**Background**

We are a small builder of special machines. Motor makers order single stations from us for their stator lines. They need an enclosed machine that takes a basket of preformed copper hairpins, inserts it into a laminated stator core and returns the wound stator to its pallet. Today this is done by hand and bends legs. We expect to build about 20 a year.

Our shop saws, turns, mills, welds and assembles. Outside suppliers cut and fold sheet, cast, mould, grind, heat treat and coat, and catalogue houses supply drives, pneumatics and controls.

**Goals**

- First work: core 170 mm outside, 120 mm bore, 80 mm high, 24 slots, two 6 mm round notches opposite each other in its back. The basket has 72 hairpins of 6 x 2 mm wire, 150 mm long, in six layers between radii 62 and 74 mm. Legs end 40 mm below the core.
- Other cores by changing only the parts that touch the work. Handle cores to 40 kg and baskets to 7 kg.
- Seat all 144 legs at 20 N each.
- One stator a minute.
- Moves that bring core and hairpins together repeat within 0.05 mm.

**Constraints**

- Core pallets cross the machine on a 320 mm track, belts 595 mm above the floor. Hairpin carriers come and go at one end on the same track width, belts at 523 mm. Pallets are 310 x 296 mm.
- At most 2.4 x 1.7 m on the floor with conveyor ends, and 2.5 m high. No separate control cabinet.
- At most 2,500 kg, for the customers' fork trucks.
- 380 V three-phase, 12 kW; air at 6 bar.
- Dry factory hall, shift work. Nobody may reach a moving part before it stops (ISO 13855).
- Losing power or air must not drop a core or basket.

## Design

**What the brief asks of the machine**

Seating takes 144 x 20 = 2,880 N. A 40 kg core weighs 392 N and a 7 kg basket 69 N. The seating force sets the layout.

**1. Where the core stands while it is pressed**

- Pressing on the core pallet would put 2,880 N through 2 mm rubber belts, so the seat would give.
- Pressing while a gripper holds the core fails too. Three jaws at 1 kN and a friction of 0.6 hold 1,800 N.
- So the core stands on a steel nest on a shuttle. A gantry moves it 450 mm from pallet to nest, and the shuttle runs 680 mm to the head.
- A robot arm could replace the gantry, but only 125 mm lies between core track and shuttle. Its foot would have to stand beside them and widen the machine.

**2. Holding a core that grows legs and crowns**

The bore is free before and after insertion, so the gripper spreads inside it. Its rubber-faced pads hold 1,800 N against 392 N, and a built-in spring is there to keep the grip without air.

The lift has two 20 x 10 screws beside the gripper; a central screw would run through it. One toothed belt turns both. The 1.27 N m motor, its 3:1 gearbox and the 45:30 pulleys give about 1.3 kN. Core and lift, estimated at 65 kg, need 640 N.

Travel and shuttle each have a 25 x 10 ball screw and a 2.39 N m motor: 2π x 2.39 / 0.01 x 0.9 = 1,350 N. Screws suit the 0.05 mm better than long belts.

**3. A nest that lets the legs through**

Two C45 discs, each 20 mm thick, carry the core. Their 24 slots are 6.8 mm wide, with funnels. One 40 mm disc would need a slender cutter twice as long, or milling from both sides. A brass pilot of 119.9 mm centres the bore and two pins enter the notches.

In the lower disc's slots, 24 fingers close to radius 74 mm and back the leg ends on the way out. An air cylinder turns their cam.

The shuttle plate is 15 mm S355. Each pair of stand posts puts 1,440 N on it, 110 mm inside the guide blocks. That is 158 N m on the 145 mm of plate left beside its window: 29 MPa.

**4. Getting 144 legs into 24 slots**

A closed funnel ring would stay trapped between crowns and core. Instead, 24 tool-steel guide fingers slide in between the rows of legs with 0.1 mm play, comb down to the tips and withdraw radially. Their 1 mm chamfer is the funnel. Two electric slides pull the cam from opposite sides, so it gets a turning couple.

Six rubber-lined jaws press the crowns on a mandrel. The clamp's 70 N m closes them 10 mm in 12°, about 1.5 kN in all before friction. I count on 1.1 kN; at a friction of 0.2 on both faces that holds 440 N against 69 N. A spring-closed rod lock keeps the jaws shut without air. A hanging acetal disc stops the legs leaning inward.

**5. Pressing force and its way back**

- Two electric cylinders seat the crowns. Each gives 2π x 1.27 / 0.004 x 0.9 = 1,795 N, so the pair gives 3,590 N.
- They ride on a ram with a 25 x 10 screw, a 5:1 gearbox and a load cell. The ram can give 19 kN, but the cell limits it to what the pushers bear.
- The ram's motor lies on a right-angle gearbox. Upright, its 230 mm body would leave 57 mm under the roof for a gearbox.
- The head hangs from a 25 mm bridge with two ribs past its window. Two 60 x 60 x 6 posts stand on a diagonal through the ram's axis. Pressing pulls each with 1,440 N and bends it with at most 2,880 x 1.04 / 8 = 374 N m, together about 25 MPa.
- Four posts would be stiffer sideways. Two leave a corner free on each long side for changing tooling. Their sway is listed below, with its cure.

**6. Pallets, guard and electrics in one footprint**

Each track has two 18 mm belts on one shaft, driven by a 180 W worm gearmotor. A stop halts the pallet, then pins rise into its bushes. Keepers hold it down as the core leaves.

A stepped base of 80 mm tube carries two 20 mm steel decks. Drives, valves and controls stand beneath them on two roofed panels, so no cabinet is needed. Six feet rated 800 kg carry about 370 kg each on average.

The guard is 40 mm tube with polycarbonate panes, ten door leaves and light curtains at the three conveyor openings. The hairpin carrier waits in a clear tunnel, inside its curtain. Two steel screens beside the core track keep an arm through a hatch away from the shuttle.

**Bought parts and cables**

Bought: rails, screws, bearings, motors, gearboxes, slides, gripper, air cylinders, locators and all electrics. Cables rise inside the posts and loop to moving parts. Each servo motor has one hybrid cable, except the ram's, which has three.

**Making, at 20 a year**

- No piece repays a mould or casting tool.
- Base, gantry and guard: sawn tube, welded. Deck and rail pads are cut too thick and faced after welding, so weld distortion goes.
- Plates: laser cut, then milled where something seats. The high deck's seats for rails and head posts are milled in one set-up.
- Cams: cut oversize, both faces ground, rim and slots milled together. The clamp cam is 42CrMo4 and nitrided, because six pins bear on it under load.
- Guide fingers: milled, blade hardened, ground and polished.
- Barrels, strands and door bars: sawn aluminium profile.

**Assembly and service**

1. Weld and machine the base; fit feet and electric panels.
2. Hang the shuttle drive under the high deck; screw both decks down.
3. Lower in the basket conveyor, then build up the shuttle and its ring, and screw down the two hatch screens.
4. Erect gantry, carriage and lift.
5. Crane the head onto its posts, set it over the nest, then dowel it.
6. Lower the guard over everything; add the tunnel.
7. Slide the core conveyor through; fit roof and skirts; finish the wiring.

Cup, nest, pads, mandrel, fingers and jaws come off by screws. A round dowel and a diamond pin return the crown plate to its place. The side skirts come off for the electrics.

**Check against the brief**

- Seating force 2,880 N: met, 3,590 N, a margin of a quarter.
- 40 kg core: met by calculation for the force of grip and lift, but missed for height at head and gantry. At 210 mm diameter and 120 mm bore it would be over 200 mm high, but about 95 mm is the limit: the raised clamp holds the crowns' tops 263 mm over the nest, and the core and hairpins 70 mm longer than it must both fit below them. The raised gripper's fingers end 125 mm over the nest, and crowns 30 mm high must pass below them too. Even a core of 200 mm needs 2 x 200 + 70 = 470 mm at the head, so head and gantry must be higher, with longer strokes, and so must the basket tunnel, which passes hairpins of 174 mm but not of 200 + 70 = 270 mm; whether head and gantry then fit under 2.5 m is still to be worked out. Does the buyer plan cores over 95 mm high? 7 kg basket: to be tested, since it rests on friction.
- Other cores: met only for 24 slots, to about 210 mm diameter and 95 mm height. Another slot count needs new cams and covers in both finger rings. The core's top enters the guide tray, whose bore is 212 mm, so bigger cores need a new guide ring, and a wider window in the guide plate under it, now 216 mm. May both rings be changed whole? The buyer must say.
- One stator a minute: to be tested. Moves at rated speed add up to about half a minute. Pallets may cross a curtain only while other axes stand, which costs time.
- 0.05 mm repeatability: missed as drawn, and to be tested once cured. The pilot alone lets the core lie 0.05 mm off centre, which leaves nothing for the moves. Across the diagonal the two head posts act as cantilevers: 2 x 3EI/L³ is about 1,100 N/mm, so 55 N moves the bridge 0.05 mm. The pilot must fit closer, as the bore's tolerance allows, and the head posts need larger tube, sized for the head's final height and a sideways force still to be worked out.
- Tracks at 595 and 523 mm: met.
- Size: met on the floor, 2,283 x 1,511 mm. Height: met as drawn, 2,208 mm, but open if the head is raised. Mass: met as drawn, 2,200 kg; the changes may add 300 kg at most, and must still be added up.
- No separate cabinet: met.
- Supply: met. Motors total 5.6 kW; 12 kW draws 18 A through a 25 A breaker.
- Reaching moving parts: missed at the doors and for the moving pallets and belts, met by calculation for all else behind the curtains. With an estimated stop in 0.19 s, each curtain needs 2,000 x 0.19 = 380 mm. A basket tunnel 170 mm shorter would leave only 309 mm to the clamp's air cylinder; as built it leaves 479 mm. From the hatch curtains the straight way to the shuttle plate's corners is about 310 mm. The screens stand in that way, 390 mm long and with a roof 100 mm wide, and the way round or over them is at least about 420 mm. That is enough for a stop in 0.21 s, which must be measured. The belts run through the curtains, and the pallets come closer too: the waiting carrier's ends 195 mm inside its curtain. Where a pallet or belt can trap a hand at the openings must still be worked out, and those gaps closed or the belts' push limited. The doors are interlocked but not locked, and need about 300 mm; the carriage's cable bracket passes less than 100 mm behind them. They need locking switches. A lock for each leaf, the strike for its bolt and its release at standstill must still be worked out.
- Loss of power or air: met for the basket's clamp, which stays shut, as its rod lock holds 600 N against the cylinder's 483 N. The grip is to be tested: its spring must give at least 392 / 0.6 = 653 N, and twice that for a safe hold, about 1,310 N, perhaps from a larger gripper. The lift's brake holds through its belt, so a broken belt would let the core down. Spring-closed clamps on longer lift rods must hold it at any stop, and when a sensor finds the belt broken. The clamps, their valve and hoses and the sensor must still be chosen and fitted in.

**Hands in reach, a core on one belt**

None of the changes called for above is in the model that follows. Those for reach, grip and belt hold up its release, and so do those for the 0.05 mm and the buyer's answers on other cores.

design.py (build123d, millimetres) builds the pieces and their assembly, and ends with product, the parts list, where each made piece names the folder of its shop programs. Part 1 of 7:

FILE: design.py
"""Hairpin insertion station: core conveyor, gantry, shuttle with finger ring, basket conveyor and insertion head in one guard."""
import functools
import math
from contextlib import contextmanager

from build123d import *


def grid(a, b, x=0, y=0):
    """Four points, a and b to each side of x, y."""
    return [(x + i * a, y + j * b) for i in (-1, 1) for j in (-1, 1)]


def rect(u, v, r=0):
    return [(u[0], v[0], r), (u[1], v[0], r), (u[1], v[1], r), (u[0], v[1], r)]


def polar(radius, angle):
    return radius * math.cos(math.radians(angle)), radius * math.sin(math.radians(angle))


def ring(radius, count, start=0):
    return [polar(radius, start + 360 * k / count) for k in range(count)]


def both(half, middle=0):
    return middle - half, middle + half


def spread(centres, points):
    return [(x + dx, y + dy) for x, y in centres for dx, dy in points]


# ---------------------------------------------------------------- the work that this tooling is for
# Core: 80 high, with 24 slots of six layers, and two round notches in its back by which it is keyed.
# Basket: 72 hairpins of 6 x 2 wire, 150 long, 2.3 kg. Other bores take other cups, pads, nests, mandrels, fingers and jaws.
CORE_D, CORE_BORE = 170, 120
WIRE_W, LEG_R, LEG_OUT = 6, (62, 74), 40  # width of a leg, the radii of a row of legs, and how far they end below the core
KEY_PIN, KEY_PIN_L, KEY_PIN_SET = 6, 30, 14  # the pins for the notches: diameter, length, depth pressed in

# ---------------------------------------------------------------- screws: all are set with thread lock, the ball nuts' noses and the load cell's stud with a high-strength one
PITCH = {3: 0.5, 4: 0.7, 5: 0.8, 6: 1, 8: 1.25, 10: 1.5, 12: 1.75, 16: 2, 20: 2.5}
CLEAR = {3: 3.4, 4: 4.5, 5: 5.5, 6: 6.6, 8: 9, 10: 11, 12: 13.5, 16: 17.5, 20: 22}
COUNTERBORE = {4: 8, 5: 10, 6: 11, 8: 15, 10: 18, 12: 20}
CAP_HEAD = {3: (5.5, 2.5), 4: (7, 3), 5: (8.5, 4), 6: (10, 5), 8: (13, 6), 10: (16, 8), 12: (18, 10), 16: (24, 14), 20: (30, 17)}  # diameter, key
BUTTON_HEAD = {4: (7.6, 2.2, 2.5), 5: (9.5, 2.75, 3), 6: (10.5, 3.3, 4), 8: (14, 4.4, 5), 10: (17.5, 5.5, 6)}  # diameter, height, key
SUNK = 0.5  # a cap head lies this far under the face
COUNTERSINK = 2.24  # ISO 10642 head over its thread diameter
LEAD_IN = 0.5
EDGE_BREAK = 0.3  # on cut edges that a hand meets
SLIP = 0.04  # off the diameter of a pilot or spigot
TIGHT = 0.02  # off the seat of a bearing that is pressed in
PIN_FIT = 0.03  # off the hole of a dowel that is pressed in
DIAMOND_LAND, PIN_COLLAR, PIN_COLLAR_T = 1, 3, 2  # a diamond pin: the width of its two lands; its collar, over the pin's diameter, and the collar's height
FLAT = 1  # under a set screw
SPIGOT = 3  # length of a spigot, or of a post's turned end in its seat
SEAT_T = 2  # depth of a milled seat in the high deck

# ---------------------------------------------------------------- base
LENGTH, SIDE, HEIGHT = 1830, 635, 2200
STEP_X, LOW_DECK, HIGH_DECK, DECK_T = 580, 475, 555, 20
SKIRT_Z, SKIRT_T = 70, 3
FRAME, FRAME_WALL, PAD_T = 80, 10, 6  # welded frame behind the skirts
FRAME_X = (SKIRT_T, LENGTH - SKIRT_T)
FRAME_Y = SIDE - SKIRT_T - FRAME / 2
FRAME_INSIDE = FRAME_Y - FRAME / 2
SILL_TOP = SKIRT_Z + FRAME
LOW_TOP, HIGH_TOP = LOW_DECK - DECK_T - PAD_T, HIGH_DECK - DECK_T - PAD_T
BEARER_TOP = HIGH_TOP - FRAME - PAD_T
SHORT_LEG_X = (FRAME_X[0] + FRAME / 2, 477)
TALL_LEG_X = (STEP_X + FRAME / 2, 1354, FRAME_X[1] - FRAME / 2)
BEARER_X, PROP_Y = (990, *TALL_LEG_X[1:]), 200
INNER_Y, INNER_PAD_X = 330, (760, *BEARER_X)
LOW_PADS = [(x, y) for x in SHORT_LEG_X for y in both(FRAME_Y)]
HIGH_PADS = [(x, y) for x in TALL_LEG_X for y in both(FRAME_Y)] + [(x, y) for x in INNER_PAD_X for y in both(INNER_Y)]
FLOOR_T = 12
FLOOR_TOP = SILL_TOP + FLOOR_T
FOOT_X, FOOT_PAD_T = (28, 755, 1790), 15
CLIP_X, CLIP_W, CLIP_T, CLIP_LEDGE, CLIP_Z = (35, 960, 1803), 50, 17, 98, (64, 112)
CLIP_SCREWS, CLIP_PLAY = [(x, 88) for x in both(12)], 0.8
LOCKS = ((SHORT_LEG_X[0], 354), (TALL_LEG_X[2], 435))
CABLE_HOLE = 70
HIGH_DECK_HOLES = [(x, y) for x in (860, 1210, 1395, 1575) for y in both(435)] + [(685, -365), (1735, -375)]
LOW_DECK_HOLES = [(360, 490), (360, -490), (75, -260)]
BACK_CABLE_HOLE, FRONT_CABLE_HOLE = HIGH_DECK_HOLES[7], HIGH_DECK_HOLES[9]
SPARE_THREADS = [(x, side * y) for x, y in ((1433, 417), (1467, 446), (1508, 423), (1655, 360)) for side in (-1, 1)] + [(1338, 470)]
DECK_NOTCH_X, DECK_NOTCH_Y = 915, 210

# electrics
PANEL_X, PANEL_Y, PANEL_L, PANEL_H, PANEL_T, PANEL_ROOF = 1190, 300, 1000, 192, 5, 190
PANEL_FEET = [(x, 24) for x in (-450, 0, 450)]
UNIT_Z, UNIT_SCREW = 102, 78
UNIT_X = [-450 + 80 * k for k in range(12)]
FAR_SKIRT_SCREWS = [(y, z) for y in both(FRAME_Y) for z in (190, 410)]
END_FITTINGS = {"mains": (500, 284, 32), "air": (300, 230, 22), "pendant": (440, 230, 20), "motor": (-336, 320, 16), "front curtain": (-150, 340, 12), "back curtain": (150, 340, 12)}  # y, z, thread
FAN_AT, FAN, FAN_SCREWS = (-440, 260), 124, grid(68, 68)
STOP_BUTTONS, STOP_THREAD = [(y, 1050) for y in both(570)], 22
ISOLATOR_AT, ISOLATOR_SCREWS, ISOLATOR_GLANDS = (480, 660), grid(55, 35), [(y, 60) for y in both(20)]

# ---------------------------------------------------------------- guard
GUARD, GUARD_WALL, GUARD_CORNER = 40, 5, 6
GUARD_Y = SIDE - GUARD / 2
GUARD_INSIDE = SIDE - GUARD
GUARD_TOP = HEIGHT - GUARD
TRANSOM_Z, HATCH_Z, FAR_RAIL_Z = 1840, 918, 1110  # undersides of the rails
BAY = (STEP_X, LENGTH - GUARD)
HATCH = (GUARD, STEP_X - GUARD)
ROOF_RAIL_X = (STEP_X, 1215)
PANE_T, PANE_LAP = 5, 20
ROOF_EDGES = ((6, ROOF_RAIL_X[0] - 4), (ROOF_RAIL_X[0] + 4, ROOF_RAIL_X[1] - 4), (ROOF_RAIL_X[1] + 4, LENGTH - 6))
ROOF_SCREW_X = [both(210, sum(edges) / 2) for edges in ROOF_EDGES]
LIGHT_SCREWS = (-510, -170, 170, 510)
LIGHT_Z = (TRANSOM_Z + GUARD - 10, GUARD_TOP + 10)
DOOR_BAR, DOOR_T, DOOR_GROOVE, DOOR_SET = 20, 14, 6, 10
DOOR_GAP, DOOR_WASHER, DOOR_PLAY, DOOR_PIVOT, DOOR_SWING = 3, 1.6, 1.2, 44, 159
DOOR_SHIM = 3  # the washer over a leaf, which is picked to suit the welded opening
DOORS = {  # width of the opening that one leaf fills, its sill and its head
    "side": ((BAY[1] - BAY[0]) / 2, HIGH_DECK + GUARD, TRANSOM_Z),
    "hatch": (HATCH[1] - HATCH[0] - 1, HATCH_Z + GUARD, GUARD_TOP),
    "end": (GUARD_INSIDE, LOW_DECK + GUARD, TRANSOM_Z),
    "rear": (GUARD_INSIDE, FAR_RAIL_Z + GUARD, GUARD_TOP),
}
SWITCH_H, SWITCH_SCREWS, ACTUATOR_T = 18, [(x, 8) for x in both(30)], 3
FINGER_HOLE = (55, 400)  # from a leaf's free edge and from its foot
HATCH_SWITCH_X = HATCH[0] + 60
BAY_ANCHORS, END_ANCHORS, ANCHOR_SCREW = (100, 520), both(340), 20  # from the middle of the rail

# ---------------------------------------------------------------- conveyors: x along from the idler end, z = 0 on the belts
STRAND_Y, STRAND_W, STRAND_H, STRAND_MID = 138, 44, 80, -40
BELT_W, BELT_T = 18, 2
CHEEK_T, CORE_T = 12, 20
TRACK_INSIDE, TRACK_OUTSIDE = both(STRAND_W / 2, STRAND_Y)
IDLER_L, IDLER_AT, IDLER_D = 110, (54, -35), 66
IDLER_SCREWS, IDLER_TIE = [(7, -10), (7, -66), (100, -61)], (100, -35)
TAKE_UP, NIP = (IDLER_AT[0] - 6, IDLER_AT[0] + 1), 3  # the idler's slot; the gap between a belt and the wall round its pulley
DRIVE_L, DRIVE_H, DRIVE_STEP, DRIVE_AT, DRIVE_D = 250, 166, -205, (-80, -61), 118
DRIVE_SCREWS, DRIVE_TIES = [(-8, -20), (-195, -152), (-160, -20)], [(-215, -35), (-24, -142)]
SNUB_AT, SNUB_D = (-171, -91), 42
TONGUE_L, TONGUE_SCREWS = 60, (15, 45)
HEX_BORE, HEX_PLAY, SHAFT_ENDS = 17, 0.1, (-306, TRACK_OUTSIDE)  # across the flats of bearings, pulleys and hollow shaft; what comes off the drive shaft
HEX_SHAFT = HEX_BORE - HEX_PLAY
WORM_SCREWS = grid(34, 34, *DRIVE_AT)
TIE = 40
BRACKET_SCREW = 24
KEEPER_SCREWS, STOP_D, STOP_Y, STOP_SCREWS, STOP_STROKE = both(50), 16, 22, both(15), 12
PALLET, PALLET_T, PALLET_SCREWS, PALLET_DOWELS = (310, 296), 20, grid(55, 55), ring(87, 2, 90)
PALLET_BUSHES, PALLET_BUSH, LOCATOR_SCREWS, LOCATOR_STROKE = [(120, 60), (-120, -60)], (12, 18, 16), both(45), 14
CUP_LEDGE, CUP_H, CUP_SCREWS, CUP_KEYS = LEG_OUT + 4, 66, grid(86, 14), ring(CORE_D / 2, 2)
CORE_X, CORE_Z, CORE_Y = 355, LOW_DECK + TIE + STRAND_H, (-640, 850)
CORE_L, CORE_TIES, CORE_FEET = CORE_Y[1] - CORE_Y[0], (-270, 270, 495), both(380)  # ties and feet from the strand's middle
BASKET_X, BASKET_Z = (1000, 2255), BEARER_TOP + STRAND_H  # so long that the tunnel's curtain stands far enough from the clamp
BASKET_L, BASKET_TIES = BASKET_X[1] - BASKET_X[0], both(305)
CARRIER_WAIT = 430  # from the ram to where the carrier waits
CORE_MID = CORE_Y[0] + (CORE_L + IDLER_L - DRIVE_L) / 2
BASKET_MID = BASKET_X[0] + (BASKET_L + IDLER_L - DRIVE_L) / 2
BEARER_SCREW_X = 21.5
BASKET_FEET = (BEARER_X[1] + BEARER_SCREW_X - BASKET_MID, BEARER_X[2] - BEARER_SCREW_X - BASKET_MID)
RISER_SCREWS = both(50)
SHIELD_X, SHIELD_L, SHIELD_H, SHIELD_SCREWS = 120, 370, 250, [(22, y) for y in both(150)]
SCREEN_X, SCREEN_Y, SCREEN_L, SCREEN_T, SCREEN_ROOF = 555, 385, 390, 3, 100  # between core track and shuttle, inside each hatch
SCREEN_TOP, SCREEN_SCREWS = {"front": 800, "back": 1050}, [(22, y) for y in (-150, 0, 150)]  # the front one stays under the gripper's hoses, the back one covers the ring's air cylinder
CARRIER_RISER_T, CARRIER_BASE_T, CARRIER_COLUMN, CARRIER_TOP_T = 25, 20, 187, 15
CARRIER, CARRIER_POSTS, CARRIER_POST_D, DRUM_SCREWS, DRUM_DOWEL = (115, 110), grid(100, 95), (26, 18), ring(92, 4), [polar(92, 45)]
DRUM_H, RIM_H, RIM_R, RIM_BORE, RIM_SCREWS, RIM_DOWEL, POCKET_T = 72, 22, 80, 92, ring(54, 4), [polar(54, 45)], 18
RIM_SPIGOT, POCKET = RIM_BORE - 0.1, (LEG_R[0] + 1, LEG_R[1] - 1)  # a pocket's ends: their centres

# ---------------------------------------------------------------- the conveyors' openings in the guard
FILLER_TOP, FILLER_SCREWS = CORE_Z + 17, (-200, 0, 200)
TUNNEL_GAP, TUNNEL_SCREWS, FLOOR_BRACKET = 10, [(-190, -12), (-24, -12)], (-30, DRIVE_TIES[0][1])
TUNNEL_X, TUNNEL_Y, TUNNEL_Z = (LENGTH + PANE_T, BASKET_X[1] + 20), TRACK_OUTSIDE + TUNNEL_GAP, (BASKET_Z - 20, 1040)
END_PANE_POSTS, END_PANE_RAIL, END_PANE_DECK = (620, 850, 1080), (-340, 0, 340), (*both(260), *both(480))
CURTAIN_T, CURTAIN_W, CURTAIN_Z = 12, 16, {"hatch": (FILLER_TOP - 2, HATCH_Z - 6), "end": (BASKET_Z + 5, TUNNEL_Z[1] - 4)}
CURTAIN_SCREWS = {key: [(0, low + 35), (0, high - 35)] for key, (low, high) in CURTAIN_Z.items()}
END_CURTAIN_X = TUNNEL_X[1] - 10

# ---------------------------------------------------------------- guides, screws and motors
RAIL_L, RAIL_H, RAIL_RISE = 1010, 17.5, 30  # size 20 profile rail
RAIL_SCREWS = [(-480 + 60 * k, 0) for k in range(17)]
BLOCK_SCREWS = (18, 16)
SERVO = {60: (50, 24.75, 5, 6, 14, 30), 80: (70, 31.8, 6, 8, 19, 35), 110: (80, 38.9, 8, 10, 22, 35)}  # pilot, bolt offset, screw, flange, shaft, its length
THRUST = {12: (42, 25, 22, 8), 15: (45, 25, 25, 10), 20: (52, 28, 32, 12)}  # by journal: bearing diameter and width, lock nut diameter and height
DRIVE_END = {12: (10, 48), 15: (12, 71), 20: (17, 62)}  # by journal: diameter, end
NUT_FLANGE = {20: (36, 51, 58, 10, 47, 44), 25: (40, 62, 62, 12, 51, 48)}  # body, length, flange, its thickness, bolt circle, flats
COUPLING = {30: (32, 35, 11, 6), 40: (44, 43, 14, 9), 56: (52, 41.5, 19, 10.5)}  # by diameter: length, height over the screw's shoulder, offset and head of its clamp screws
FEED_THREAD, FEED_AXIS, HOUSING_H, RETAINER_T = 785, 42, 100, 8
BEARING_NIP = 0.2  # a feed drive's thrust bearing stands so far out of its housing, and the retainer clamps its outer ring
FEED_FEET = [(x, z) for x in both(30) for z in (30, 65)]
END_BLOCK_T = 20
END_FEET = [(x, -FEED_THREAD - END_BLOCK_T / 2) for x in (12, 33)]
NUT_BRACKET_T, NUT_BOSS = 40, 34

# ---------------------------------------------------------------- gantry
POST, POST_WALL, POST_PLATE, POST_PLATE_T, POST_SCREWS, POST_HOLE = 60, 6, 110, 15, grid(42, 42), 36
GANTRY_X, GANTRY_Y = (143, 1045), 437
BEAM_X, BEAM_Z = (90, 1100), 1200
POST_TOP = BEAM_Z - 2 * POST_PLATE_T
RAIL_PAD_T, RAIL_BAR_T = 15, 20
RAIL_BAR_Z = BEAM_Z + POST + RAIL_PAD_T
GANTRY_RAIL_X, GANTRY_RAIL_Z = sum(BEAM_X) / 2, RAIL_BAR_Z + RAIL_BAR_T
RAIL_PAD_X, RAIL_PAD_SCREWS = (130, GANTRY_RAIL_X + 30, 1060), [(0, y) for y in both(20)]
RAIL_BAR_X, SHELF_X, SHELF_Y = (BEAM_X[0], 1112), (60, 1112), 572
COVER_X, COVER_TOP, COVER_SCREWS = (90, 1045), 1408, [(x, RAIL_BAR_Z + 11) for x in (140, 432, 724, 1016)]
TRAY_X, TRAY_Z, TRAY_SCREWS = (200, 930), 1208, [(x, BEAM_Z + 46) for x in (240, 565, 890)]
JACK_SCREWS = both(15)
TRAVEL_Y, TRAVEL_SHOULDER, TRAVEL_NUT_X, TRAVEL = 522, 980, 537, (-190, 360)
TRAVEL_LUG = [(TRAVEL_NUT_X + NUT_BRACKET_T / 2, y) for y in (340, 428, 454)]
TRAVEL_LUG_END = TRAVEL_LUG[0][1] - 12
CARRIAGE_X, CARRIAGE_Y, CARRIAGE_T, CARRIAGE_BLOCK_X = (405, 700), 470, 20, (455, 660)
CARRIAGE_Z = GANTRY_RAIL_Z + RAIL_RISE
CARRIAGE_TOP = CARRIAGE_Z + CARRIAGE_T
END_BUFFER_D, END_BUFFER_L, BUFFER_GAP = 32, 30, 1
BUFFER_T, BUFFER_H, BUFFER_SCREWS = 20, 54, [(0, y) for y in both(20)]  # the block that carries it
BUFFER_OFF = BUFFER_GAP + END_BUFFER_L + BUFFER_T / 2  # from the end of an axis to the middle of its buffer block
TRAVEL_BUFFER_X = (CARRIAGE_X[0] + TRAVEL[0] - BUFFER_OFF, CARRIAGE_X[1] + TRAVEL[1] + BUFFER_OFF)
LIFT_X, LIFT_ROD_X, LIFT_Y = 526.5, 91.5, 146
LIFT_RODS = grid(LIFT_ROD_X, LIFT_Y, LIFT_X)
LIFT_SCREWS = [(511, y) for y in both(LIFT_Y)]
LIFT_Z, LIFT_T, LIFT_ROD_TOP, LIFT_THREAD, LIFT = 1270, 15, 1750, 430, (-320, 32)
LIFT_CAP_SCREWS = ring(37, 4, 45)
LIFT_MOTOR_X, LIFT_MOTOR_Z, LIFT_MOTOR_PLATE_T, STANDOFFS, TENSION = 622, 1420, 10, grid(37, 37), 5
PULLEY_Z, PULLEY_L, PULLEY_TEETH = 1382, 28, (30, 45)
BELT_IDLERS, BELT_IDLER_D = [(554, y) for y in both(32)], 32
GRIPPER_X, GRIPPER_Z, GRIPPER_H, GRIPPER_SCREWS, JAW_STROKE = 468, 1115, 70, ring(42, 3, 60), 20
JAW_ANGLES, JAW_SCREWS, JAW_DROP = (0, 120, 240), [(16.5, 0), (52, 0)], 4
GRIP_L, GRIP_R, GRIP_PAD_T, GRIP_PAD_SCREWS = 132, 40, 7, [(0, z) for z in (-118, -96, -74)]
GRIP_PAD, LINING_T = rect(both(10), (-GRIP_L, -60)), 2
UPRIGHT_Y, UPRIGHT_SCREWS, ARM_SCREWS = -22, [(x, -22) for x in (416, 434)], [(388, z) for z in (1440, 1462)]
CHAIN_X, CHAIN_Y, CHAIN_SCREWS = 485, -400, [(x, 22) for x in both(18)]
CAMERA_X, CAMERA_SCREWS = 680, [(0, y) for y in both(9)]
HOSE_WINDOW = (LIFT_X, -290)

# ---------------------------------------------------------------- shuttle and finger rings
SHUTTLE_Y, SHUTTLE_RAIL_X, SHUTTLE_BLOCK_X = 300, 1150, (685, 930)
SHUTTLE_X, SHUTTLE_Z, SHUTTLE_T = (640, 975), HIGH_DECK - SEAT_T + RAIL_RISE, 15
SHUTTLE_SCREW_Y, SHUTTLE_SHOULDER, SHUTTLE_NUT_X = 215, 920, 995  # drive under the deck
SHUTTLE_LUG = [(SHUTTLE_NUT_X - NUT_BRACKET_T / 2 + x, 190) for x in both(10)]
RING_X, HEAD_X = 805, 1485
SHUTTLE = (0, HEAD_X - RING_X)
STOP_OFF = (PALLET[0] + STOP_D) / 2 + 0.5  # the locator's pins draw the pallet off its stop
CORE_STATION, BASKET_STATION = (-CORE_MID, STOP_OFF), (HEAD_X - BASKET_MID, -STOP_OFF)  # under gripper and ram, from the strand's middle; the stop from there
STAND_POSTS, STAND_POST_D, STAND_H, STAND_T, RING_POST_D, RING_POST_H = grid(110, 190), 28, 102, 20, 20, 107
STAND_TOP = SHUTTLE_Z + SHUTTLE_T + STAND_H + STAND_T
RING_Z = STAND_TOP + RING_POST_H
BUFFER_Y, BUFFER_X = 250, (SHUTTLE_X[0] - BUFFER_OFF, SHUTTLE_X[1] + SHUTTLE[1] + BUFFER_OFF)
TROUGH_Y, BACK_TROUGH, FRONT_TROUGH = 357, (640, 1620), (850, 1590)
FLAG_X, FLAG_SCREWS = 835, [(x, 305) for x in both(35)]
RING_R, RING_RIM_R, RING_SPLIT, RING_H, RING_FEET, RING_HEAD_T = 188, 174, 20, 40, grid(100, 100), 3.5
CAM_T, CAM_PLAY = 10, 0.1
FINGERS, FINGER_W, FINGER_T, FINGER_TIP, BLADE_W = 24, 18, 10, 99, 6
FINGER_ANGLES, TOOTH_ANGLES = ([360 / FINGERS * (k + half) for k in range(FINGERS)] for half in (0.5, 0))  # of the core's slots, and between them
RINGS = {  # the fingers' angles, the cover's bore, its screws and its dowels
    "ring": (FINGER_ANGLES, 135, ring(181, 6, 30), ring(181, 2, 45)),
    "guide": (TOOTH_ANGLES, 100, ring(181, 6, 37.5), ring(181, 2, 52.5)),
}
GUIDE_TIP, GUIDE_PLAY, GUIDE_FUNNEL = LEG_R[0] - 3, 0.1, 1  # a closed guide finger: its tip, its play to a leg, its chamfer
FINGER_PIN, FINGER_PIN_R, FINGER_STROKE, RING_TURN = 6, 162, 25, 20
GROOVE_W, GROOVE_T, SLOT_PLAY = {"ring": FINGER_W + 0.2, "clamp": FINGER_W + 0.2, "guide": FINGER_W + 0.06}, FINGER_T + 0.1, 0.1
RING_LEVER, HEAD_LEVER, LEVER_W, LEVER_PIN = 205, 215, 28, 10
CRANK_BODY, CRANK_JOURNAL = 26, 24
NEST_R, NEST_BORE, NEST_T, NEST_COLUMN_H, NEST_SCREWS, NEST_DOWELS, COLUMN_DOWEL = 97, 60, 20, 126, ring(36, 3), ring(42, 2, 90), [polar(40, 60)]
NEST_SLOT, NEST_SLOT_W, FUNNEL, NEST_KEYS = (LEG_R[0], NEST_R + 5), WIRE_W + 0.8, 0.8, ring(CORE_D / 2, 2, 90)  # a slot's ends are the centres of its half rounds
AIR_E, AIR_SCREWS, AIR_NOSE = 47, grid(16.25, 16.25), 26  # ISO 15552 cylinder, bore 32
ROD_LOCK_L = 48
YOKE_W, YOKE_T, YOKE_SLOT = 28, 20, both(3.6)
RING_AIR_Z, RING_YOKE, AIR_BRACKET_T = 800, 65, 10
RING_AIR_Y = RING_LEVER * math.sin(math.radians(RING_TURN / 2)) + RING_YOKE + AIR_NOSE
RING_AIR_FEET = [(x, RING_AIR_Y - AIR_BRACKET_T / 2) for x in (-120, -80, -40)]
RING_AIR_TOE = RING_AIR_FEET[-1][0] + 12

# ---------------------------------------------------------------- head: x and y from the ram's axis
HEAD_POST = (185, 485)  # two posts carry the bridge
HEAD_FOOT, HEAD_FOOT_SCREWS, HEAD_FOOT_DOWELS = (50, 65), grid(36, 50), ring(50, 2, 90)
HEAD_CAP_DOWEL = (122, 470)
HEAD_CAP_SCREWS = grid(18, 10, *HEAD_CAP_DOWEL)
BRIDGE, BRIDGE_Z, BRIDGE_T, RIB_X = (170, 505), 1435, 25, 144
CROWN, CROWN_T = (142, 262), 25
CROWN_Z = BRIDGE_Z + BRIDGE_T
CROWN_TOP = CROWN_Z + CROWN_T
CROWN_SCREWS, CROWN_DOWELS, COLUMNS, COLUMN_D, COLUMN_H, TOP_T = grid(60, 243), ring(243, 2, 90), grid(116, 238), 35, 165, 20
TOP_Z = CROWN_TOP + COLUMN_H
STAY_SCREWS, STAY_Y, BRIDGE_HOLE = [(x, 0) for x in (138, 158)], 385, (85, 405)
DUCT_SCREWS = [(x, CROWN_Z + CROWN_T / 2) for x in both(16)]
RAM_RODS, RAM_ROD_TOP, RAM_Z, RAM_T = grid(100, 185), 1850, 1320, 20
RAM = (-90, 110)  # the cylinder has 250 of stroke, but below this the clamp would land on the guide ring at its lowest
RAM_TOP = RAM_Z + RAM_T
CELL_H, CELL_SCREWS, CELL_LEAD_X = 32, ring(26, 4, 45), 95
LEAD_GROOVE, LEAD_GROOVE_W, LEAD_GROOVE_T = (28, CELL_LEAD_X), 16, 14  # under the crown plate, for the load cell's lead when the ram is up
PUSHER_Y, PUSHER_RODS, PUSHER_Z, PUSHER_T, PUSHER = 150, grid(52, 120), 1218, 20, (-146, 54)
UPPER_BUFFERS, LOWER_BUFFERS = [(x, 0) for x in both(44)], [(0, y) for y in both(141)]
TOOL_PILOT = 70
TOOL_L, TOOL_SCREWS, PRESS_RING_T, COLLAR_H = 166, ring(44, 4, 45), 16, 20
MANDREL_R, MANDREL_H, MANDREL_HUB, LEG_DISC_T, LEG_DISC_DROP = LEG_R[0] - 0.2, 18, 28, 10, 77
CLAMP_Z, CLAMP_T, CLAMP_R, CLAMP_RIM_R, CLAMP_TRAY_H, CLAMP_SCREWS = 1024, 20, 143, 133, 15, ring(140, 4, 45)
CLAMP_ANGLES, CLAMP_PIN_R, CLAMP_STROKE, CLAMP_TURN = [60 * k for k in range(6)], 122, 10, 12
JAW_R, JAW_LINING_T, JAW_HALF, PRESS_RING_R = LEG_R[1] - 0.5, 5, 29, 81  # the closed linings, which the basket squeezes by a tenth; half a jaw's angle
CLAMP_BORE, CLAMP_AIR_Z, CLAMP_BRACKET_SCREWS = 105, 1035, [(y, CLAMP_Z + CLAMP_T / 2) for y in (105, 132)]
CLAMP_YOKE = round(CLAMP_R + AIR_BRACKET_T - ROD_LOCK_L - AIR_NOSE - HEAD_LEVER * math.sin(math.radians(CLAMP_TURN / 2)), 1)
SHOULDER_Z, SHOULDER_T, SHOULDER_Y, HANGER_T = 1305, 20, 195, 20
HANGER_SCREWS, HANGER_LUG_X = [(x, SHOULDER_Z + SHOULDER_T / 2) for x in (187, 230)], 158
GUIDE_X, GUIDE_RODS, GUIDE_ROD_TOP, GUIDE_Z, GUIDE_T, GUIDE_Y, GUIDE = 205, grid(192, 150), 1428, 945, 20, 205, (-90, 110)
GUIDE_TOP = GUIDE_Z + GUIDE_T
SLIDE_X, SLIDE_Y, SLIDE_W, SLIDE_CAR_T, SLIDE_SCREW_X, SLIDE_ARM = (-390, -88), 230, 50, 10, (-205, -115), 173
SLIDE_Z, SLIDE_BRACKET_T, SLIDE_BRACKET_Y = {"back": 925, "front": GUIDE_TOP}, 15, 185
SLIDE_THROW = HEAD_LEVER * math.tan(math.radians(RING_TURN / 2))
ARM_FEET = grid(15, 12)
FOOT_T = 15
CYLINDER_SIZE = {"large": (95, 110, 20, 8, HOUSING_H), "small": (65, 60, 12, 5, 80)}  # barrel, motor frame, journal, retainer, housing
HOUSINGS = {"large": (108, 55, 44, 56), "small": (70, 25, 34, 30)}  # collar, its height, bore, coupling
RECESS = 2  # the thrust bearing stands so deep in its retainer, and centres the housing on it
CYLINDERS = {  # barrel length; push tube's lower end and length; thread length; sleeve's ends: all from the mounting face
    "ram": (305, RAM_TOP + CELL_H - CROWN_TOP, 263, 325, (0, 30)),
    "pusher": (346, PUSHER_Z + PUSHER_T - RAM_TOP, 320, 305, (0, 25)),
    "guide": (155, GUIDE_TOP - SHOULDER_Z - SHOULDER_T, 380, 250, (-95, FOOT_T)),
}

# ---------------------------------------------------------------- materials and finishes
STEEL, SHEET, C45, SHAFT, TOOL = "mild steel S235", "steel DC01", "steel C45", "hardened shaft steel", "tool steel O1"
ALU, PROFILE, BRONZE, S355, ALLOY = "aluminium 6061-T6", "aluminium 6063-T6", "phosphor bronze", "structural steel S355", "alloy steel 42CrMo4"
WHITE, PALE, DARK, BLACK = "#e4e9e7 paint", "#b2c6c2 paint", "#4b515b paint", "#17181b paint"
BRIGHT, CHROME, NICKEL, BLACKENED = "anodised aluminium", "chrome", "nickel", "blackened steel"


# ================================================================ features
PIECES = {}  # name: its entry in the product
FEATURES = {}  # name: the stock, holes and turned outline that its function called for
FACING = {"+z": (0, 0, 0), "-z": (180, 0, 0), "+x": (0, 90, 0), "-x": (0, -90, 0), "+y": (-90, 0, 0), "-y": (90, 0, 0)}
ORIGIN = [(0, 0)]
STANDING, HANGING = (Align.CENTER, Align.CENTER, Align.MIN), (Align.CENTER, Align.CENTER, Align.MAX)
_noted = []


def piece(entry, name=None):
    """Enters a make_ function among the product's pieces, under the function's name; its shape is built once."""
    def enter(function):
        title = name or function.__name__[5:].replace("_", " ").capitalize()

        @functools.cache
        def make():
            _noted.clear()
            shape = function()
            FEATURES[title] = list(_noted)
            return shape

        make.title, make.__doc__ = title, function.__doc__
        PIECES[title] = {"folder": function.__name__[5:], **entry} if "material" in entry and "bought" not in entry else dict(entry)
        return make
    return enter


def made(material, finish, **more):
    return piece({"material": material, "finish": finish, **more})


def bought(what, finish, grams, material="steel", **more):
    return piece({"bought": what, "material": material, "finish": finish, "grams": grams, **more})


def refinished(make, name, finish):
    """The same piece in another finish."""
    PIECES[name] = {**PIECES[make.title], "finish": finish}
    again = functools.partial(make)
    again.title = name
    return again


def on(face, level, points=ORIGIN):
    """Places on a face that is square to an axis, z pointing out of it; points give the other two coordinates."""
    k = "xyz".index(face[1])
    return [Location((*p[:k], level, *p[k:]), FACING[face]) for p in points]


def block(x, y, z, mode=Mode.ADD):
    with Locations((sum(x) / 2, sum(y) / 2, sum(z) / 2)):
        Box(x[1] - x[0], y[1] - y[0], z[1] - z[0], mode=mode)


def rod(places, d, length, mode=Mode.ADD):
    with Locations(*places):
        Cylinder(d / 2, length, align=STANDING, mode=mode)


def square(side, r=0):
    return rect(both(side / 2), both(side / 2), r)


def turn_points(points, angle):
    c, s = polar(1, angle)
    return [(x * c - y * s, x * s + y * c, *rest) for x, y, *rest in points]


def quartered(points):
    """An outline from one of its four equal sides."""
    return [p for k in range(4) for p in turn_points(points, 90 * k)]


def mirrored(points):
    """An outline from its half on one side of the first axis."""
    return points + [(u, -v, *rest) for u, v, *rest in reversed(points)]


def outline(points):
    """A sketch through points; a third number rounds that corner."""
    with BuildSketch() as sketch:
        Polygon(*[p[:2] for p in points], align=None)
        for u, v, *r in points:
            if r and r[0]:
                fillet(sketch.vertices().sort_by_distance((u, v, 0))[0], r[0])
    return sketch.sketch


def prism(axis, span, points, mode=Mode.ADD):
    """Extrudes an outline or a sketch over a span of x, y or z."""
    plane = {"x": Plane.YZ.offset(span[0]), "y": Plane.XZ.offset(-span[1]), "z": Plane.XY.offset(span[0])}[axis]
    extrude(plane * (points if isinstance(points, Sketch) else outline(points)), span[1] - span[0], dir=plane.z_dir, mode=mode)


def cut(axis, span, points):
    prism(axis, span, points, Mode.SUBTRACT)


def windows(points, d, z):
    """Plain round openings through a plate that spans z."""
    rod(on("+z", z[0], points), d, z[1] - z[0], Mode.SUBTRACT)


def turned(*points):
    """Revolves (radius, z) points about z; a third number chamfers that corner."""
    corners = []
    for before, (r, z, *size), after in zip(points[-1:] + points[:-1], points, points[1:] + points[:1]):
        steps = [Vector(other[0] - r, other[1] - z).normalized() * size[0] for other in (before, after)] if size else [Vector()]
        corners += [(r + step.X, z + step.Y) for step in steps]
    _noted.append({"kind": "turned", "outline": corners})
    revolve(Plane.XZ * outline(corners), Axis.Z)


def sleeve(d, bore, length, start=0, edge=LEAD_IN):
    """A turned bar or bush with broken edges."""
    inner = [(bore / 2, start + length, edge), (bore / 2, start, edge)] if bore else [(0, start + length), (0, start)]
    turned((d / 2, start, edge), (d / 2, start + length, edge), *inner)


def post_seat(d):
    """The seat for a post's turned end."""
    return d - 2


def turned_post(lower, upper, length, step=None):
    """A post between two plates, with an end in a seat of each; step: where its lower diameter ends."""
    foot, head = ((post_seat(d) - SLIP) / 2 for d in (lower, upper))
    shoulder = [(lower / 2, step, 1), (upper / 2, step)] if step else []
    turned((0, -SPIGOT), (foot, -SPIGOT, LEAD_IN), (foot, 0.5), (lower / 2, 0.5), *shoulder, (upper / 2, length - 0.5), (head, length - 0.5), (head, length + SPIGOT, LEAD_IN), (0, length + SPIGOT))
    return on("-z", -SPIGOT) + on("+z", length + SPIGOT)


def hole(places, d, depth, kind="drilled", **more):
    _noted.extend({"kind": kind, "place": p, "d": d, "depth": depth, **more} for p in places)
    with Locations(*places):
        Cylinder(d / 2, depth, align=HANGING, mode=Mode.SUBTRACT)


def clearance(places, m, depth):
    hole(places, CLEAR[m], depth)


def counterbored(places, m, depth):
    clearance(places, m, depth)
    hole(places, COUNTERBORE[m], m + SUNK, "counterbored")


def countersunk(places, m, depth):
    head = COUNTERSINK * m
    hole(places, CLEAR[m], depth, countersink=round(head, 2))
    with Locations(*places):
        Cone(m / 2, head / 2, (head - m) / 2, align=HANGING, mode=Mode.SUBTRACT)


def tapped(places, m, depth, pitch=None):
    """A thread through a wall of that depth."""
    hole(places, m, depth, "tapped", pitch=pitch or PITCH[m], blind=False)


def blind_tapped(places, m, depth, pitch=None):
    """A blind thread; its core hole goes three pitches deeper."""
    pitch = pitch or PITCH[m]
    hole(places, m, depth, "tapped", pitch=pitch, blind=True)
    hole(places, round(m - pitch + 0.001, 1), depth + 3 * pitch, "core")


def reamed(places, d, depth):
    hole(places, d, depth, "reamed")


def dowel_hole(places, d, depth):
    reamed(places, d - PIN_FIT, depth)


def collar_recess(places, d):
    """Room for a diamond pin's collar, which it keeps captive. Both holes of a pair have it, so that the piece goes on either way round."""
    hole(places, d + PIN_COLLAR + 1, PIN_COLLAR_T + 0.3, "counterbored")


def slots(plane, centres, ends, width, depth):
    """Round-ended slots along a plane's x, down from it."""
    with BuildSketch(plane) as plan:
        with Locations(*centres):
            SlotCenterToCenter(ends[1] - ends[0], width)
    extrude(plan.sketch, -depth, mode=Mode.SUBTRACT)


def seat(places, d, depth):
    """A bored H7 seat with a lead-in."""
    hole(places, d, depth, "bored", lead_in=True)
    with Locations(*places):
        Cone(d / 2 - 1, d / 2 + LEAD_IN, 1 + LEAD_IN, align=HANGING, mode=Mode.SUBTRACT)


def thread(d, pitch, z, male=True):
    """A thread about z on a bought piece."""
    _noted.append({"kind": "thread", "male": male, "d": d, "pitch": pitch, "from": [0, 0, z[0]], "to": [0, 0, z[1]]})


def box_tube(axis, span, size, wall, corner=None):
    """Square hollow section, centred on an axis."""
    corner = corner or 1.5 * wall
    _noted.append({"kind": "stock", "axis": axis, "span": span, "section": {"type": "box", "w": size, "h": size, "wall": wall, "r": corner}})
    prism(axis, span, square(size, corner))
    cut(axis, span, square(size - 2 * wall, corner - wall))


def round_tube(span, d, bore):
    _noted.append({"kind": "stock", "axis": "z", "span": span, "section": {"type": "tube", "d": d, "wall": (d - bore) / 2}})
    rod(on("+z", span[0]), d, span[1] - span[0])
    windows(ORIGIN, bore, span)


def extrusion(axis, span, points, voids=(), ports=()):
    """A length of aluminium profile: its outline, its voids and its round ports (u, v, diameter)."""
    with BuildSketch() as section:
        add(outline(points))
        for void in voids:
            add(outline(void), mode=Mode.SUBTRACT)
        for u, v, d in ports:
            with Locations((u, v)):
                Circle(d / 2, mode=Mode.SUBTRACT)
    _noted.append({"kind": "stock", "axis": axis, "span": span, "sketch": section.sketch})
    prism(axis, span, section.sketch)


def folded(axis, span, path, t):
    """Sheet that lies to the left of a path of right angles, bent at a radius of one thickness."""
    ways = [Vector(b[0] - a[0], b[1] - a[1]).normalized() for a, b in zip(path, path[1:])]
    near, far = [], []
    for (u, v), before, after in zip(path, ways[:1] + ways, ways + ways[-1:]):
        turn = round(before.cross(after).Z)
        shift = Vector(-before.Y, before.X) + Vector(-after.Y, after.X) * abs(turn)
        near.append((u, v, {0: 0, 1: 2 * t, -1: t}[turn]))
        far.append((u + t * shift.X, v + t * shift.Y, {0: 0, 1: t, -1: 2 * t}[turn]))
    _noted.append({"kind": "folded", "axis": axis, "span": span, "path": path, "t": t})
    prism(axis, span, near + far[::-1])


def belt_loop(wheels, t):
    """Section of a belt that runs anticlockwise over wheels (u, v, radius); a negative radius touches its back."""
    with BuildSketch() as band:
        for grow, mode in ((t, Mode.ADD), (0, Mode.SUBTRACT)):
            circles = [(Vector(u, v), r + grow if r > 0 else r - t + grow) for u, v, r in wheels]
            runs = []
            for (a, ra), (b, rb) in zip(circles, circles[1:] + circles[:1]):
                way = (b - a).normalized().rotate(Axis.Z, math.degrees(math.asin((ra - rb) / (b - a).length)))
                out = Vector(way.Y, -way.X)
                runs.append((a + out * ra, b + out * rb, way))
            with BuildLine():
                for (start, end, way), following in zip(runs, runs[1:] + runs[:1]):
                    Line(start, end)
                    TangentArc(end, following[0], tangent=way)
            make_face(mode=mode)
    return band.sketch


# ================================================================ standard parts
def hex_socket(top, key, depth):
    with BuildSketch(Plane.XY.offset(top)) as socket:
        RegularPolygon(key / 2, 6, major_radius=False)
    extrude(socket.sketch, -depth, mode=Mode.SUBTRACT)


@functools.cache
def cap_screw(m, length):
    @piece({"bought": f"ISO4762 M{m}x{length}"}, f"Screw M{m}x{length}")
    def make_cap_screw():
        head, key = CAP_HEAD[m]
        with BuildPart() as screw:
            turned((0, -length), (m / 2, -length, 0.5), (m / 2, 0), (head / 2, 0), (head / 2, m, m / 10), (0, m))
            hex_socket(m, key, 0.55 * m)
        return screw.part
    return make_cap_screw


@functools.cache
def button_screw(m, length):
    @piece({"bought": f"ISO7380 M{m}x{length}"}, f"Button screw M{m}x{length}")
    def make_button_screw():
        head, high, key = BUTTON_HEAD[m]
        with BuildPart() as screw:
            turned((0, -length), (m / 2, -length, 0.5), (m / 2, 0), (head / 2, 0), (head / 2, 0.15 * high), (0.42 * head, 0.55 * high), (0.25 * head, high), (0, high))
            hex_socket(high, key, 0.6 * high)
        return screw.part
    return make_button_screw


@functools.cache
def flat_screw(m, length):
    @piece({"bought": f"ISO10642 M{m}x{length}"}, f"Countersunk screw M{m}x{length}")
    def make_flat_screw():
        head = COUNTERSINK * m
        with BuildPart() as screw:
            turned((0, -length), (m / 2, -length, 0.5), (m / 2, (m - head) / 2), (head / 2, 0), (0, 0))
            hex_socket(0, BUTTON_HEAD[m][2], 0.4 * m)
        return screw.part
    return make_flat_screw


@functools.cache
def dowel(d, length):
    @piece({"bought": f"ISO2338 {d}x{length}"}, f"Dowel {d}x{length}")
    def make_dowel():
        with BuildPart() as pin:
            sleeve(d, 0, length, edge=d / 10)
        return pin.part
    return make_dowel


@functools.cache
def diamond_pin(d, length, shank):
    """Its round shank is pressed in up to the collar. Its head bears only on two lands, toward +y and -y, so the hole over it may lie a good tenth off along x."""
    @piece({"bought": f"hardened diamond locating pin {d} x {length} with collar, shank {d} m6 x {shank}", "material": "bearing steel", "finish": "ground steel", "grams": round(d * d * length / 190)}, f"Diamond pin {d}x{length}")
    def make_diamond_pin():
        r, land, waist = (d - SLIP) / 2, DIAMOND_LAND / 2, 0.4 * d
        edge, collar, head = math.sqrt(r * r - land * land), (d + PIN_COLLAR) / 2, shank + PIN_COLLAR_T
        with BuildPart() as pin:
            turned((0, 0), (d / 2, 0, d / 10), (d / 2, shank), (collar, shank), (collar, head), (r, head), (r, length, d / 10), (0, length))
            for side in (0, 180):
                cut("z", (head, length), turn_points([(waist, 0), *mirrored([(land, edge), (land, d), (d, d)])], side))
        return pin.part
    return make_diamond_pin


@functools.cache
def set_screw(m, length):
    @piece({"bought": f"ISO4026 M{m}x{length}"}, f"Set screw M{m}x{length}")
    def make_set_screw():
        with BuildPart() as screw:
            turned((0, -length), (m / 2, -length, 0.6), (m / 2, 0), (0, 0))
            hex_socket(0, m / 2, m / 2)
        return screw.part
    return make_set_screw


def hexagon(across, z, mode=Mode.ADD):
    prism("z", z, ring(across / math.sqrt(3), 6), mode)


@piece({"bought": "ISO4032 M16"})
def make_foot_nut():
    with BuildPart() as nut:
        hexagon(24, (0, 14.8))
        windows(ORIGIN, 16, (0, 14.8))
    return nut.part


@piece({"bought": "ISO4032 M5"})
def make_floor_nut():
    with BuildPart() as nut:
        hexagon(8, (0, 4.7))
        windows(ORIGIN, 5, (0, 4.7))
    return nut.part


@bought("large washer ISO 7093 M6, 18 x 1.6", "zinc steel", 3)
def make_large_washer():
    with BuildPart() as washer:
        round_tube((0, 1.6), 18, 6.4)
    return washer.part


@bought("hardened locating pin 6 m6 x 30 with bullet nose", "ground steel", 6, "bearing steel")
def make_key_pin():
    with BuildPart() as pin:
        turned((0, -KEY_PIN_SET), (KEY_PIN / 2, -KEY_PIN_SET, LEAD_IN), (KEY_PIN / 2, KEY_PIN_L - KEY_PIN_SET - 5), (1, KEY_PIN_L - KEY_PIN_SET), (0, KEY_PIN_L - KEY_PIN_SET))
    return pin.part


@bought("hardened dowel pin 6 m6 x 20, steel, ISO 8734", "ground steel", 4.4, "hardened steel, 60 HRC")
def make_jaw_pin():
    with BuildPart() as pin:
        sleeve(FINGER_PIN, 0, CAM_T + FINGER_T, edge=FINGER_PIN / 10)
    return pin.part


@bought("hardened drill bush DIN 179, 12 x 18 x 16", "ground steel", 17, "bearing steel")
def make_pallet_bush():
    bore, d, length = PALLET_BUSH
    with BuildPart() as bush:
        sleeve(d, bore, length)
    return bush.part


@piece({"bought": "NYLON M6"})
def make_door_washer():
    with BuildPart() as washer:
        round_tube((0, DOOR_WASHER), 12, 6.4)
    return washer.part


@bought("nylon washer 6.4 x 12 x 3", "white plastic", 0.3, "PA6")
def make_door_top_washer():
    with BuildPart() as washer:
        round_tube((0, DOOR_SHIM), 12, 6.4)
    return washer.part


@functools.cache
def bearing(what, name, bore, d, width, grams, hex_bore=False):
    """Inner and outer ring, standing on z = 0."""
    race = bore + 0.42 * (d - bore)

    @piece({"bought": what, "material": "bearing steel", "finish": "ground steel", "grams": round(0.35 * grams)}, f"{name} inner ring")
    def make_inner_ring():
        with BuildPart() as inner:
            if hex_bore:
                sleeve(race, 0, width, edge=0.3)
                hexagon(bore, (0, width), Mode.SUBTRACT)
            else:
                sleeve(race, bore, width, edge=0.3)
        return inner.part

    @piece({"bought": what, "material": "bearing steel", "finish": "ground steel", "grams": round(0.65 * grams)}, f"{name} outer ring")
    def make_outer_ring():
        with BuildPart() as outer:
            sleeve(d, race + 0.2, width, edge=0.3)
        return outer.part
    return make_inner_ring, make_outer_ring


def thrust_bearing(journal):
    d, width = THRUST[journal][:2]
    return bearing(f"double-row axial angular contact ball bearing {journal} x {d} x {width}, sealed", f"Thrust bearing {journal}", journal, d, width, 6 * d)


END_BEARING = bearing("ball bearing 6004-2RS, 20 x 42 x 12", "End bearing", 20, 42, 12, 69)
IDLER_BEARING = bearing("ball bearing 6002-2RS, 15 x 32 x 9", "Idler bearing", 15, 32, 9, 30)
SHAFT_BEARING = bearing("sealed ball bearing with hexagon bore 17, 42 x 12", "Shaft bearing", HEX_BORE, 42, CHEEK_T, 75, True)


@functools.cache
def lock_nut(journal):
    d, high = THRUST[journal][2:]

    @piece({"bought": f"precision lock nut M{journal}x1", "material": "steel", "finish": BLACKENED, "grams": d}, f"Lock nut M{journal}")
    def make_lock_nut():
        with BuildPart() as nut:
            sleeve(d, journal, high)
            with PolarLocations(d / 2, 4):
                Box(3, 4, 2 * high, mode=Mode.SUBTRACT)
            thread(journal, 1, (0, high), male=False)
        return nut.part
    return make_lock_nut


def clamp_screws(d, start=0):
    """Where a coupling's two clamp screws lie on its -x side."""
    length, _, offset, _ = COUPLING[d]
    return [(-offset, round(start + length * k / 6, 1)) for k in (1, 5)]


@functools.cache
def coupling(lower, upper, d, torque):
    length, _, _, head = COUPLING[d]

    @piece({"bought": f"jaw coupling {d} x {length} with clamp hubs, bores {lower} and {upper}, {torque} N m", "material": "aluminium", "finish": BRIGHT, "grams": round(d * d * length / 600)}, f"Coupling {lower} to {upper}")
    def make_coupling():
        with BuildPart() as hubs:
            turned((lower / 2, 0), (d / 2, 0, 1), (d / 2, length, 1), (upper / 2, length), (upper / 2, length / 2 - 3), (lower / 2, length / 2 - 3))
            for z in ((0, length / 3), (2 * length / 3, length)):
                block(both(0.5), (-d, 0), z, Mode.SUBTRACT)
            hole(on("-x", -d / 2, clamp_screws(d)), head, d / 2 - head)  # down to the heads of its screws
        return hubs.part
    return make_coupling


@functools.cache
def ball_bush(name, shaft, d, length, flange=0, circle=0):
    """Linear ball bush from z = 0 up; a flange of 8 lies below z = 0. One without a flange is bonded into its seat."""
    @piece({"bought": f"linear ball bush {shaft} x {d} x {length}{', flanged' if flange else ''}", "material": "bearing steel", "finish": "#c3d0ce paint", "grams": round(d * length / 10)}, name)
    def make_ball_bush():
        with BuildPart() as bush:
            sleeve(d if flange else d - SLIP, shaft + 0.04, length - (8 if flange else 0))
            if flange:
                sleeve(flange, shaft + 0.04, 8, -8)
                clearance(on("-z", -8, ring(circle / 2, 4, 45)), 5, 8)
                hole(on("-z", -8, ring(circle / 2, 4, 45)), 9, 5 + SUNK)
        return bush.part
    return make_ball_bush


BUSH_25_SCREWS, BUSH_30_SCREWS = ring(25.5, 4, 45), ring(30, 4, 45)
make_lift_bush = ball_bush("Lift bush", 25, 40, 112, 62, 51)
make_guide_bush = ball_bush("Guide bush", 25, 40, 88, 62, 51)
make_ram_top_bush = ball_bush("Ram top bush", 30, 45, 52, 72, 60)
make_ram_bush = ball_bush("Ram bush", 30, 45, 112)
make_pusher_bush = ball_bush("Pusher bush", 20, 32, 42)

RAIL = "profile rail and carriages 20, standard, 1010 long, 17.8 kN"


def rail_section(play):
    w, waist, h = 10 + play, 7.3 + play, RAIL_H
    half = [(w, -play), (w, 0.45 * h), (waist, 0.58 * h), (waist, 0.68 * h), (w, 0.8 * h), (w, h - 1 + play), (w - 1, h + play)]
    return half + [(-y, z) for y, z in reversed(half)]


@bought(RAIL, "#b9cbe0 paint", 2230, "bearing steel")
def make_rail():
    with BuildPart() as rail:
        prism("x", both(RAIL_L / 2), rail_section(0))
        hole(on("+z", RAIL_H, RAIL_SCREWS), 6, RAIL_H)
        hole(on("+z", RAIL_H, RAIL_SCREWS), 9.5, 8.5)
    return rail.part


@bought(RAIL, BLACKENED, 300, "bearing steel")
def make_rail_block():
    with BuildPart() as car:
        block(both(25.25), both(22), (4.6, RAIL_RISE))
        block(both(38.75), both(21.3), (4.6, RAIL_RISE - 1.3))
        cut("x", both(40), rail_section(0.15))
        tapped(on("+z", RAIL_RISE, grid(*BLOCK_SCREWS)), 5, 7)
    return car.part


def ball_screw(d, lead, length, journal, pin=0):
    """The shoulder lies on z = 0, the ball thread below it, journal and drive end above; pin: the floating journal."""
    _, width, _, nut = THRUST[journal]
    end_d, end = DRIVE_END[journal]
    foot = [(0, -length - pin), (journal / 2, -length - pin, LEAD_IN), (journal / 2, -length)] if pin else [(0, -length)]
    turned(*foot, (d / 2, -length, 1), (d / 2, 0, LEAD_IN), (journal / 2, 0), (journal / 2, width + nut + 1, LEAD_IN), (end_d / 2, width + nut + 1), (end_d / 2, end, LEAD_IN), (0, end))
    thread(d, lead, (-length, 0))
    thread(journal, 1, (width - 1, width + nut + 1))


def nut_screws(d):
    return ring(NUT_FLANGE[d][4] / 2, 4, 45)


def flanged_nut(d, lead):
    """The flange seats with its upper face, on z = 0."""
    body, length, flange, t, _, flats = NUT_FLANGE[d]
    turned((d / 2, -t), (flange / 2, -t), (flange / 2, 0), ((body - SLIP) / 2, 0), ((body - SLIP) / 2, length - t, 0.8), (d / 2, length - t))
    block(both(flange), both(flats / 2), both(length), Mode.INTERSECT)
    clearance(on("-z", -t, nut_screws(d)), 6, t)
    thread(d, lead, (-t, length - t), male=False)


def nosed_nut(d, lead, body, length, nose):
    """A round ball nut from z = 0 up, with a threaded nose below."""
    turned((d / 2, -NOSE_L), (nose / 2, -NOSE_L, 1), (nose / 2, 0), (body / 2, 0), (body / 2, length, 1), (d / 2, length))
    thread(d, lead, (0, length), male=False)
    thread(nose, 1.5, (0, -NOSE_L))


NOSE_L = 14
FEED_SET, LIFT_SET = f"ball screw and nut 25 x 10, thread {FEED_THREAD} long, 29 kN", f"ball screw and nut 20 x 10, thread {LIFT_THREAD} long, 12 kN"
RAM_SET = "ball screw and nosed nut 25 x 10 with long-term lubrication unit, thread 325 long, 29 kN"
PUSHER_SET = "ball screw and nosed nut 16 x 4 with long-term lubrication unit, thread 305 long, 9.5 kN"
GUIDE_SET = "ball screw and nosed nut 16 x 5 with long-term lubrication unit, thread 250 long, 13.5 kN"
LEADS = {"ram": 10, "pusher": 4, "guide": 5}


def shaft_flat(d, z):
    block((d / 2 - FLAT, d), both(d), z, Mode.SUBTRACT)


@bought(FEED_SET, "bright steel", 3000, "bearing steel")
def make_feed_screw():
    with BuildPart() as screw:
        ball_screw(25, 10, FEED_THREAD, 20, pin=13)
    return screw.part


@bought(FEED_SET, "grey steel", 480, "bearing steel")
def make_feed_nut():
    with BuildPart() as nut:
        flanged_nut(25, 10)
    return nut.part


@bought(LIFT_SET, CHROME, 1100, "bearing steel")
def make_lift_screw():
    with BuildPart() as screw:
        ball_screw(20, 10, LIFT_THREAD, 15)
        shaft_flat(DRIVE_END[15][0], (PULLEY_Z - CARRIAGE_TOP, DRIVE_END[15][1]))
    return screw.part


@bought(LIFT_SET, BLACKENED, 340, "bearing steel")
def make_lift_nut():
    with BuildPart() as nut:
        flanged_nut(20, 10)
    return nut.part


@bought(RAM_SET, "bright steel", 1350, "bearing steel")
def make_ram_screw():
    with BuildPart() as screw:
        ball_screw(25, LEADS["ram"], CYLINDERS["ram"][3], 20)
    return screw.part


@bought(RAM_SET, "grey steel", 500, "bearing steel")
def make_ram_nut():
    with BuildPart() as nut:
        nosed_nut(25, LEADS["ram"], 44.5, 55, 36)
    return nut.part


@bought(PUSHER_SET, "bright steel", 500, "bearing steel")
def make_pusher_screw():
    with BuildPart() as screw:
        ball_screw(16, LEADS["pusher"], CYLINDERS["pusher"][3], 12)
    return screw.part


@bought(PUSHER_SET, "grey steel", 180, "bearing steel")
def make_pusher_nut():
    with BuildPart() as nut:
        nosed_nut(16, LEADS["pusher"], 29.5, 42, 24)
    return nut.part


@bought(GUIDE_SET, "bright steel", 420, "bearing steel")
def make_guide_screw():
    with BuildPart() as screw:
        ball_screw(16, LEADS["guide"], CYLINDERS["guide"][3], 12)
    return screw.part


@bought(GUIDE_SET, "grey steel", 180, "bearing steel")
def make_guide_nut():
    with BuildPart() as nut:
        nosed_nut(16, LEADS["guide"], 29.5, 42, 24)
    return nut.part


# ================================================================ motors: the flange lies on z = 0, the shaft points down
def motor_screws(frame):
    return grid(SERVO[frame][1], SERVO[frame][1])


def fluted(side, frame):
    """A square body with its corners relieved for the flange screws."""
    inner = SERVO[frame][1] - CAP_HEAD[SERVO[frame][2]][0] / 2 - 0.5
    return quartered([(side / 2, -inner, 2), (side / 2, inner, 2), (inner, inner, 1.5)])


def servo_flange(frame, side=None):
    """Flange, pilot and screw holes, and the room for the shaft; it comes last, on the finished body."""
    pilot, _, m, t, shaft, _ = SERVO[frame]
    prism("z", (0, t), square(side or frame, 4))
    sleeve(pilot - SLIP, 0, 3, -3)
    clearance(on("+z", t, motor_screws(frame)), m, t)
    windows(ORIGIN, shaft + 0.1, (-3, 12))
    windows(ORIGIN, frame / 2 + 0.4, (11.9, 52.1))


def servo_shaft(frame):
    shaft, length = SERVO[frame][4:]
    turned((0, -length), (shaft / 2, -length, LEAD_IN), (shaft / 2, 12), (frame / 4, 12), (frame / 4, 52), (0, 52))


def servo_body(frame, start, length):
    """Stator, encoder cap and the socket of the hybrid cable, which faces +y."""
    top = start + length
    prism("z", (start, top - 20), fluted(frame, frame))
    prism("z", (top - 20, top - 17), fluted(frame - 12, frame))
    prism("z", (top - 17, top), fluted(frame - 6, frame))
    prism("y", (frame / 2, frame / 2 + 12), rect(both(13), (top - 82, top - 40), 4))


def planetary_body(length):
    prism("z", (0, length), fluted(60, 60))
    prism("z", (length - 34, length - 4), fluted(72, 60))
    for face, x in (("+x", 36), ("-x", -36)):  # plugs over the clamp screw of its input
        rod(on(face, x, [(0, length - 17)]), 11, 1.5)


FEED_MOTOR = "AC servo motor 80 frame, 750 W, 2.39 N m, 3000 rpm, absolute encoder"
PUSHER_MOTOR = "AC servo motor 60 frame, 400 W, 1.27 N m, 3000 rpm, brake, absolute encoder"
GEARED_MOTOR = "AC servo motor 60 frame, 400 W, 1.27 N m, brake, absolute encoder, with 3:1 planetary gearbox"
RAM_MOTOR = "AC servo motor 130 frame, 1.5 kW, 7.16 N m, 2000 rpm, brake, absolute encoder, with 5:1 right-angle planetary gearbox"
WORM_MOTOR = "worm gear motor 380 V 180 W, 40:1, 35 rpm, 28 N m, hollow hexagon shaft 17"


@bought(FEED_MOTOR, BLACK, 2100, "aluminium")
def make_feed_motor():
    with BuildPart() as motor:
        servo_body(80, 0, 118)
        servo_flange(80)
    return motor.part


@bought(FEED_MOTOR, "bright steel", 500)
def make_feed_rotor():
    with BuildPart() as rotor:
        servo_shaft(80)
    return rotor.part


@bought(PUSHER_MOTOR, BLACK, 1400, "aluminium")
def make_pusher_motor():
    with BuildPart() as motor:
        servo_body(60, 0, 126)
        servo_flange(60)
    return motor.part


@bought(PUSHER_MOTOR, "bright steel", 280)
def make_pusher_rotor():
    with BuildPart() as rotor:
        servo_shaft(60)
    return rotor.part


@bought(GEARED_MOTOR, BLACK, 2700, "aluminium")
def make_geared_motor():
    with BuildPart() as motor:
        planetary_body(88)
        servo_body(60, 88, 124)
        servo_flange(60)
    return motor.part


@bought(GEARED_MOTOR, "bright steel", 280)
def make_geared_output():
    with BuildPart() as shaft:
        servo_shaft(60)
        shaft_flat(SERVO[60][4], (-SERVO[60][5], -8))
    return shaft.part


RAM_MOTOR_Z, RAM_PLUGS = 122, ((-160, 0, 16, 30), (-255, -22, 22, 56), (-275, 22, 18, 38))  # plugs: x, y, diameter, drop
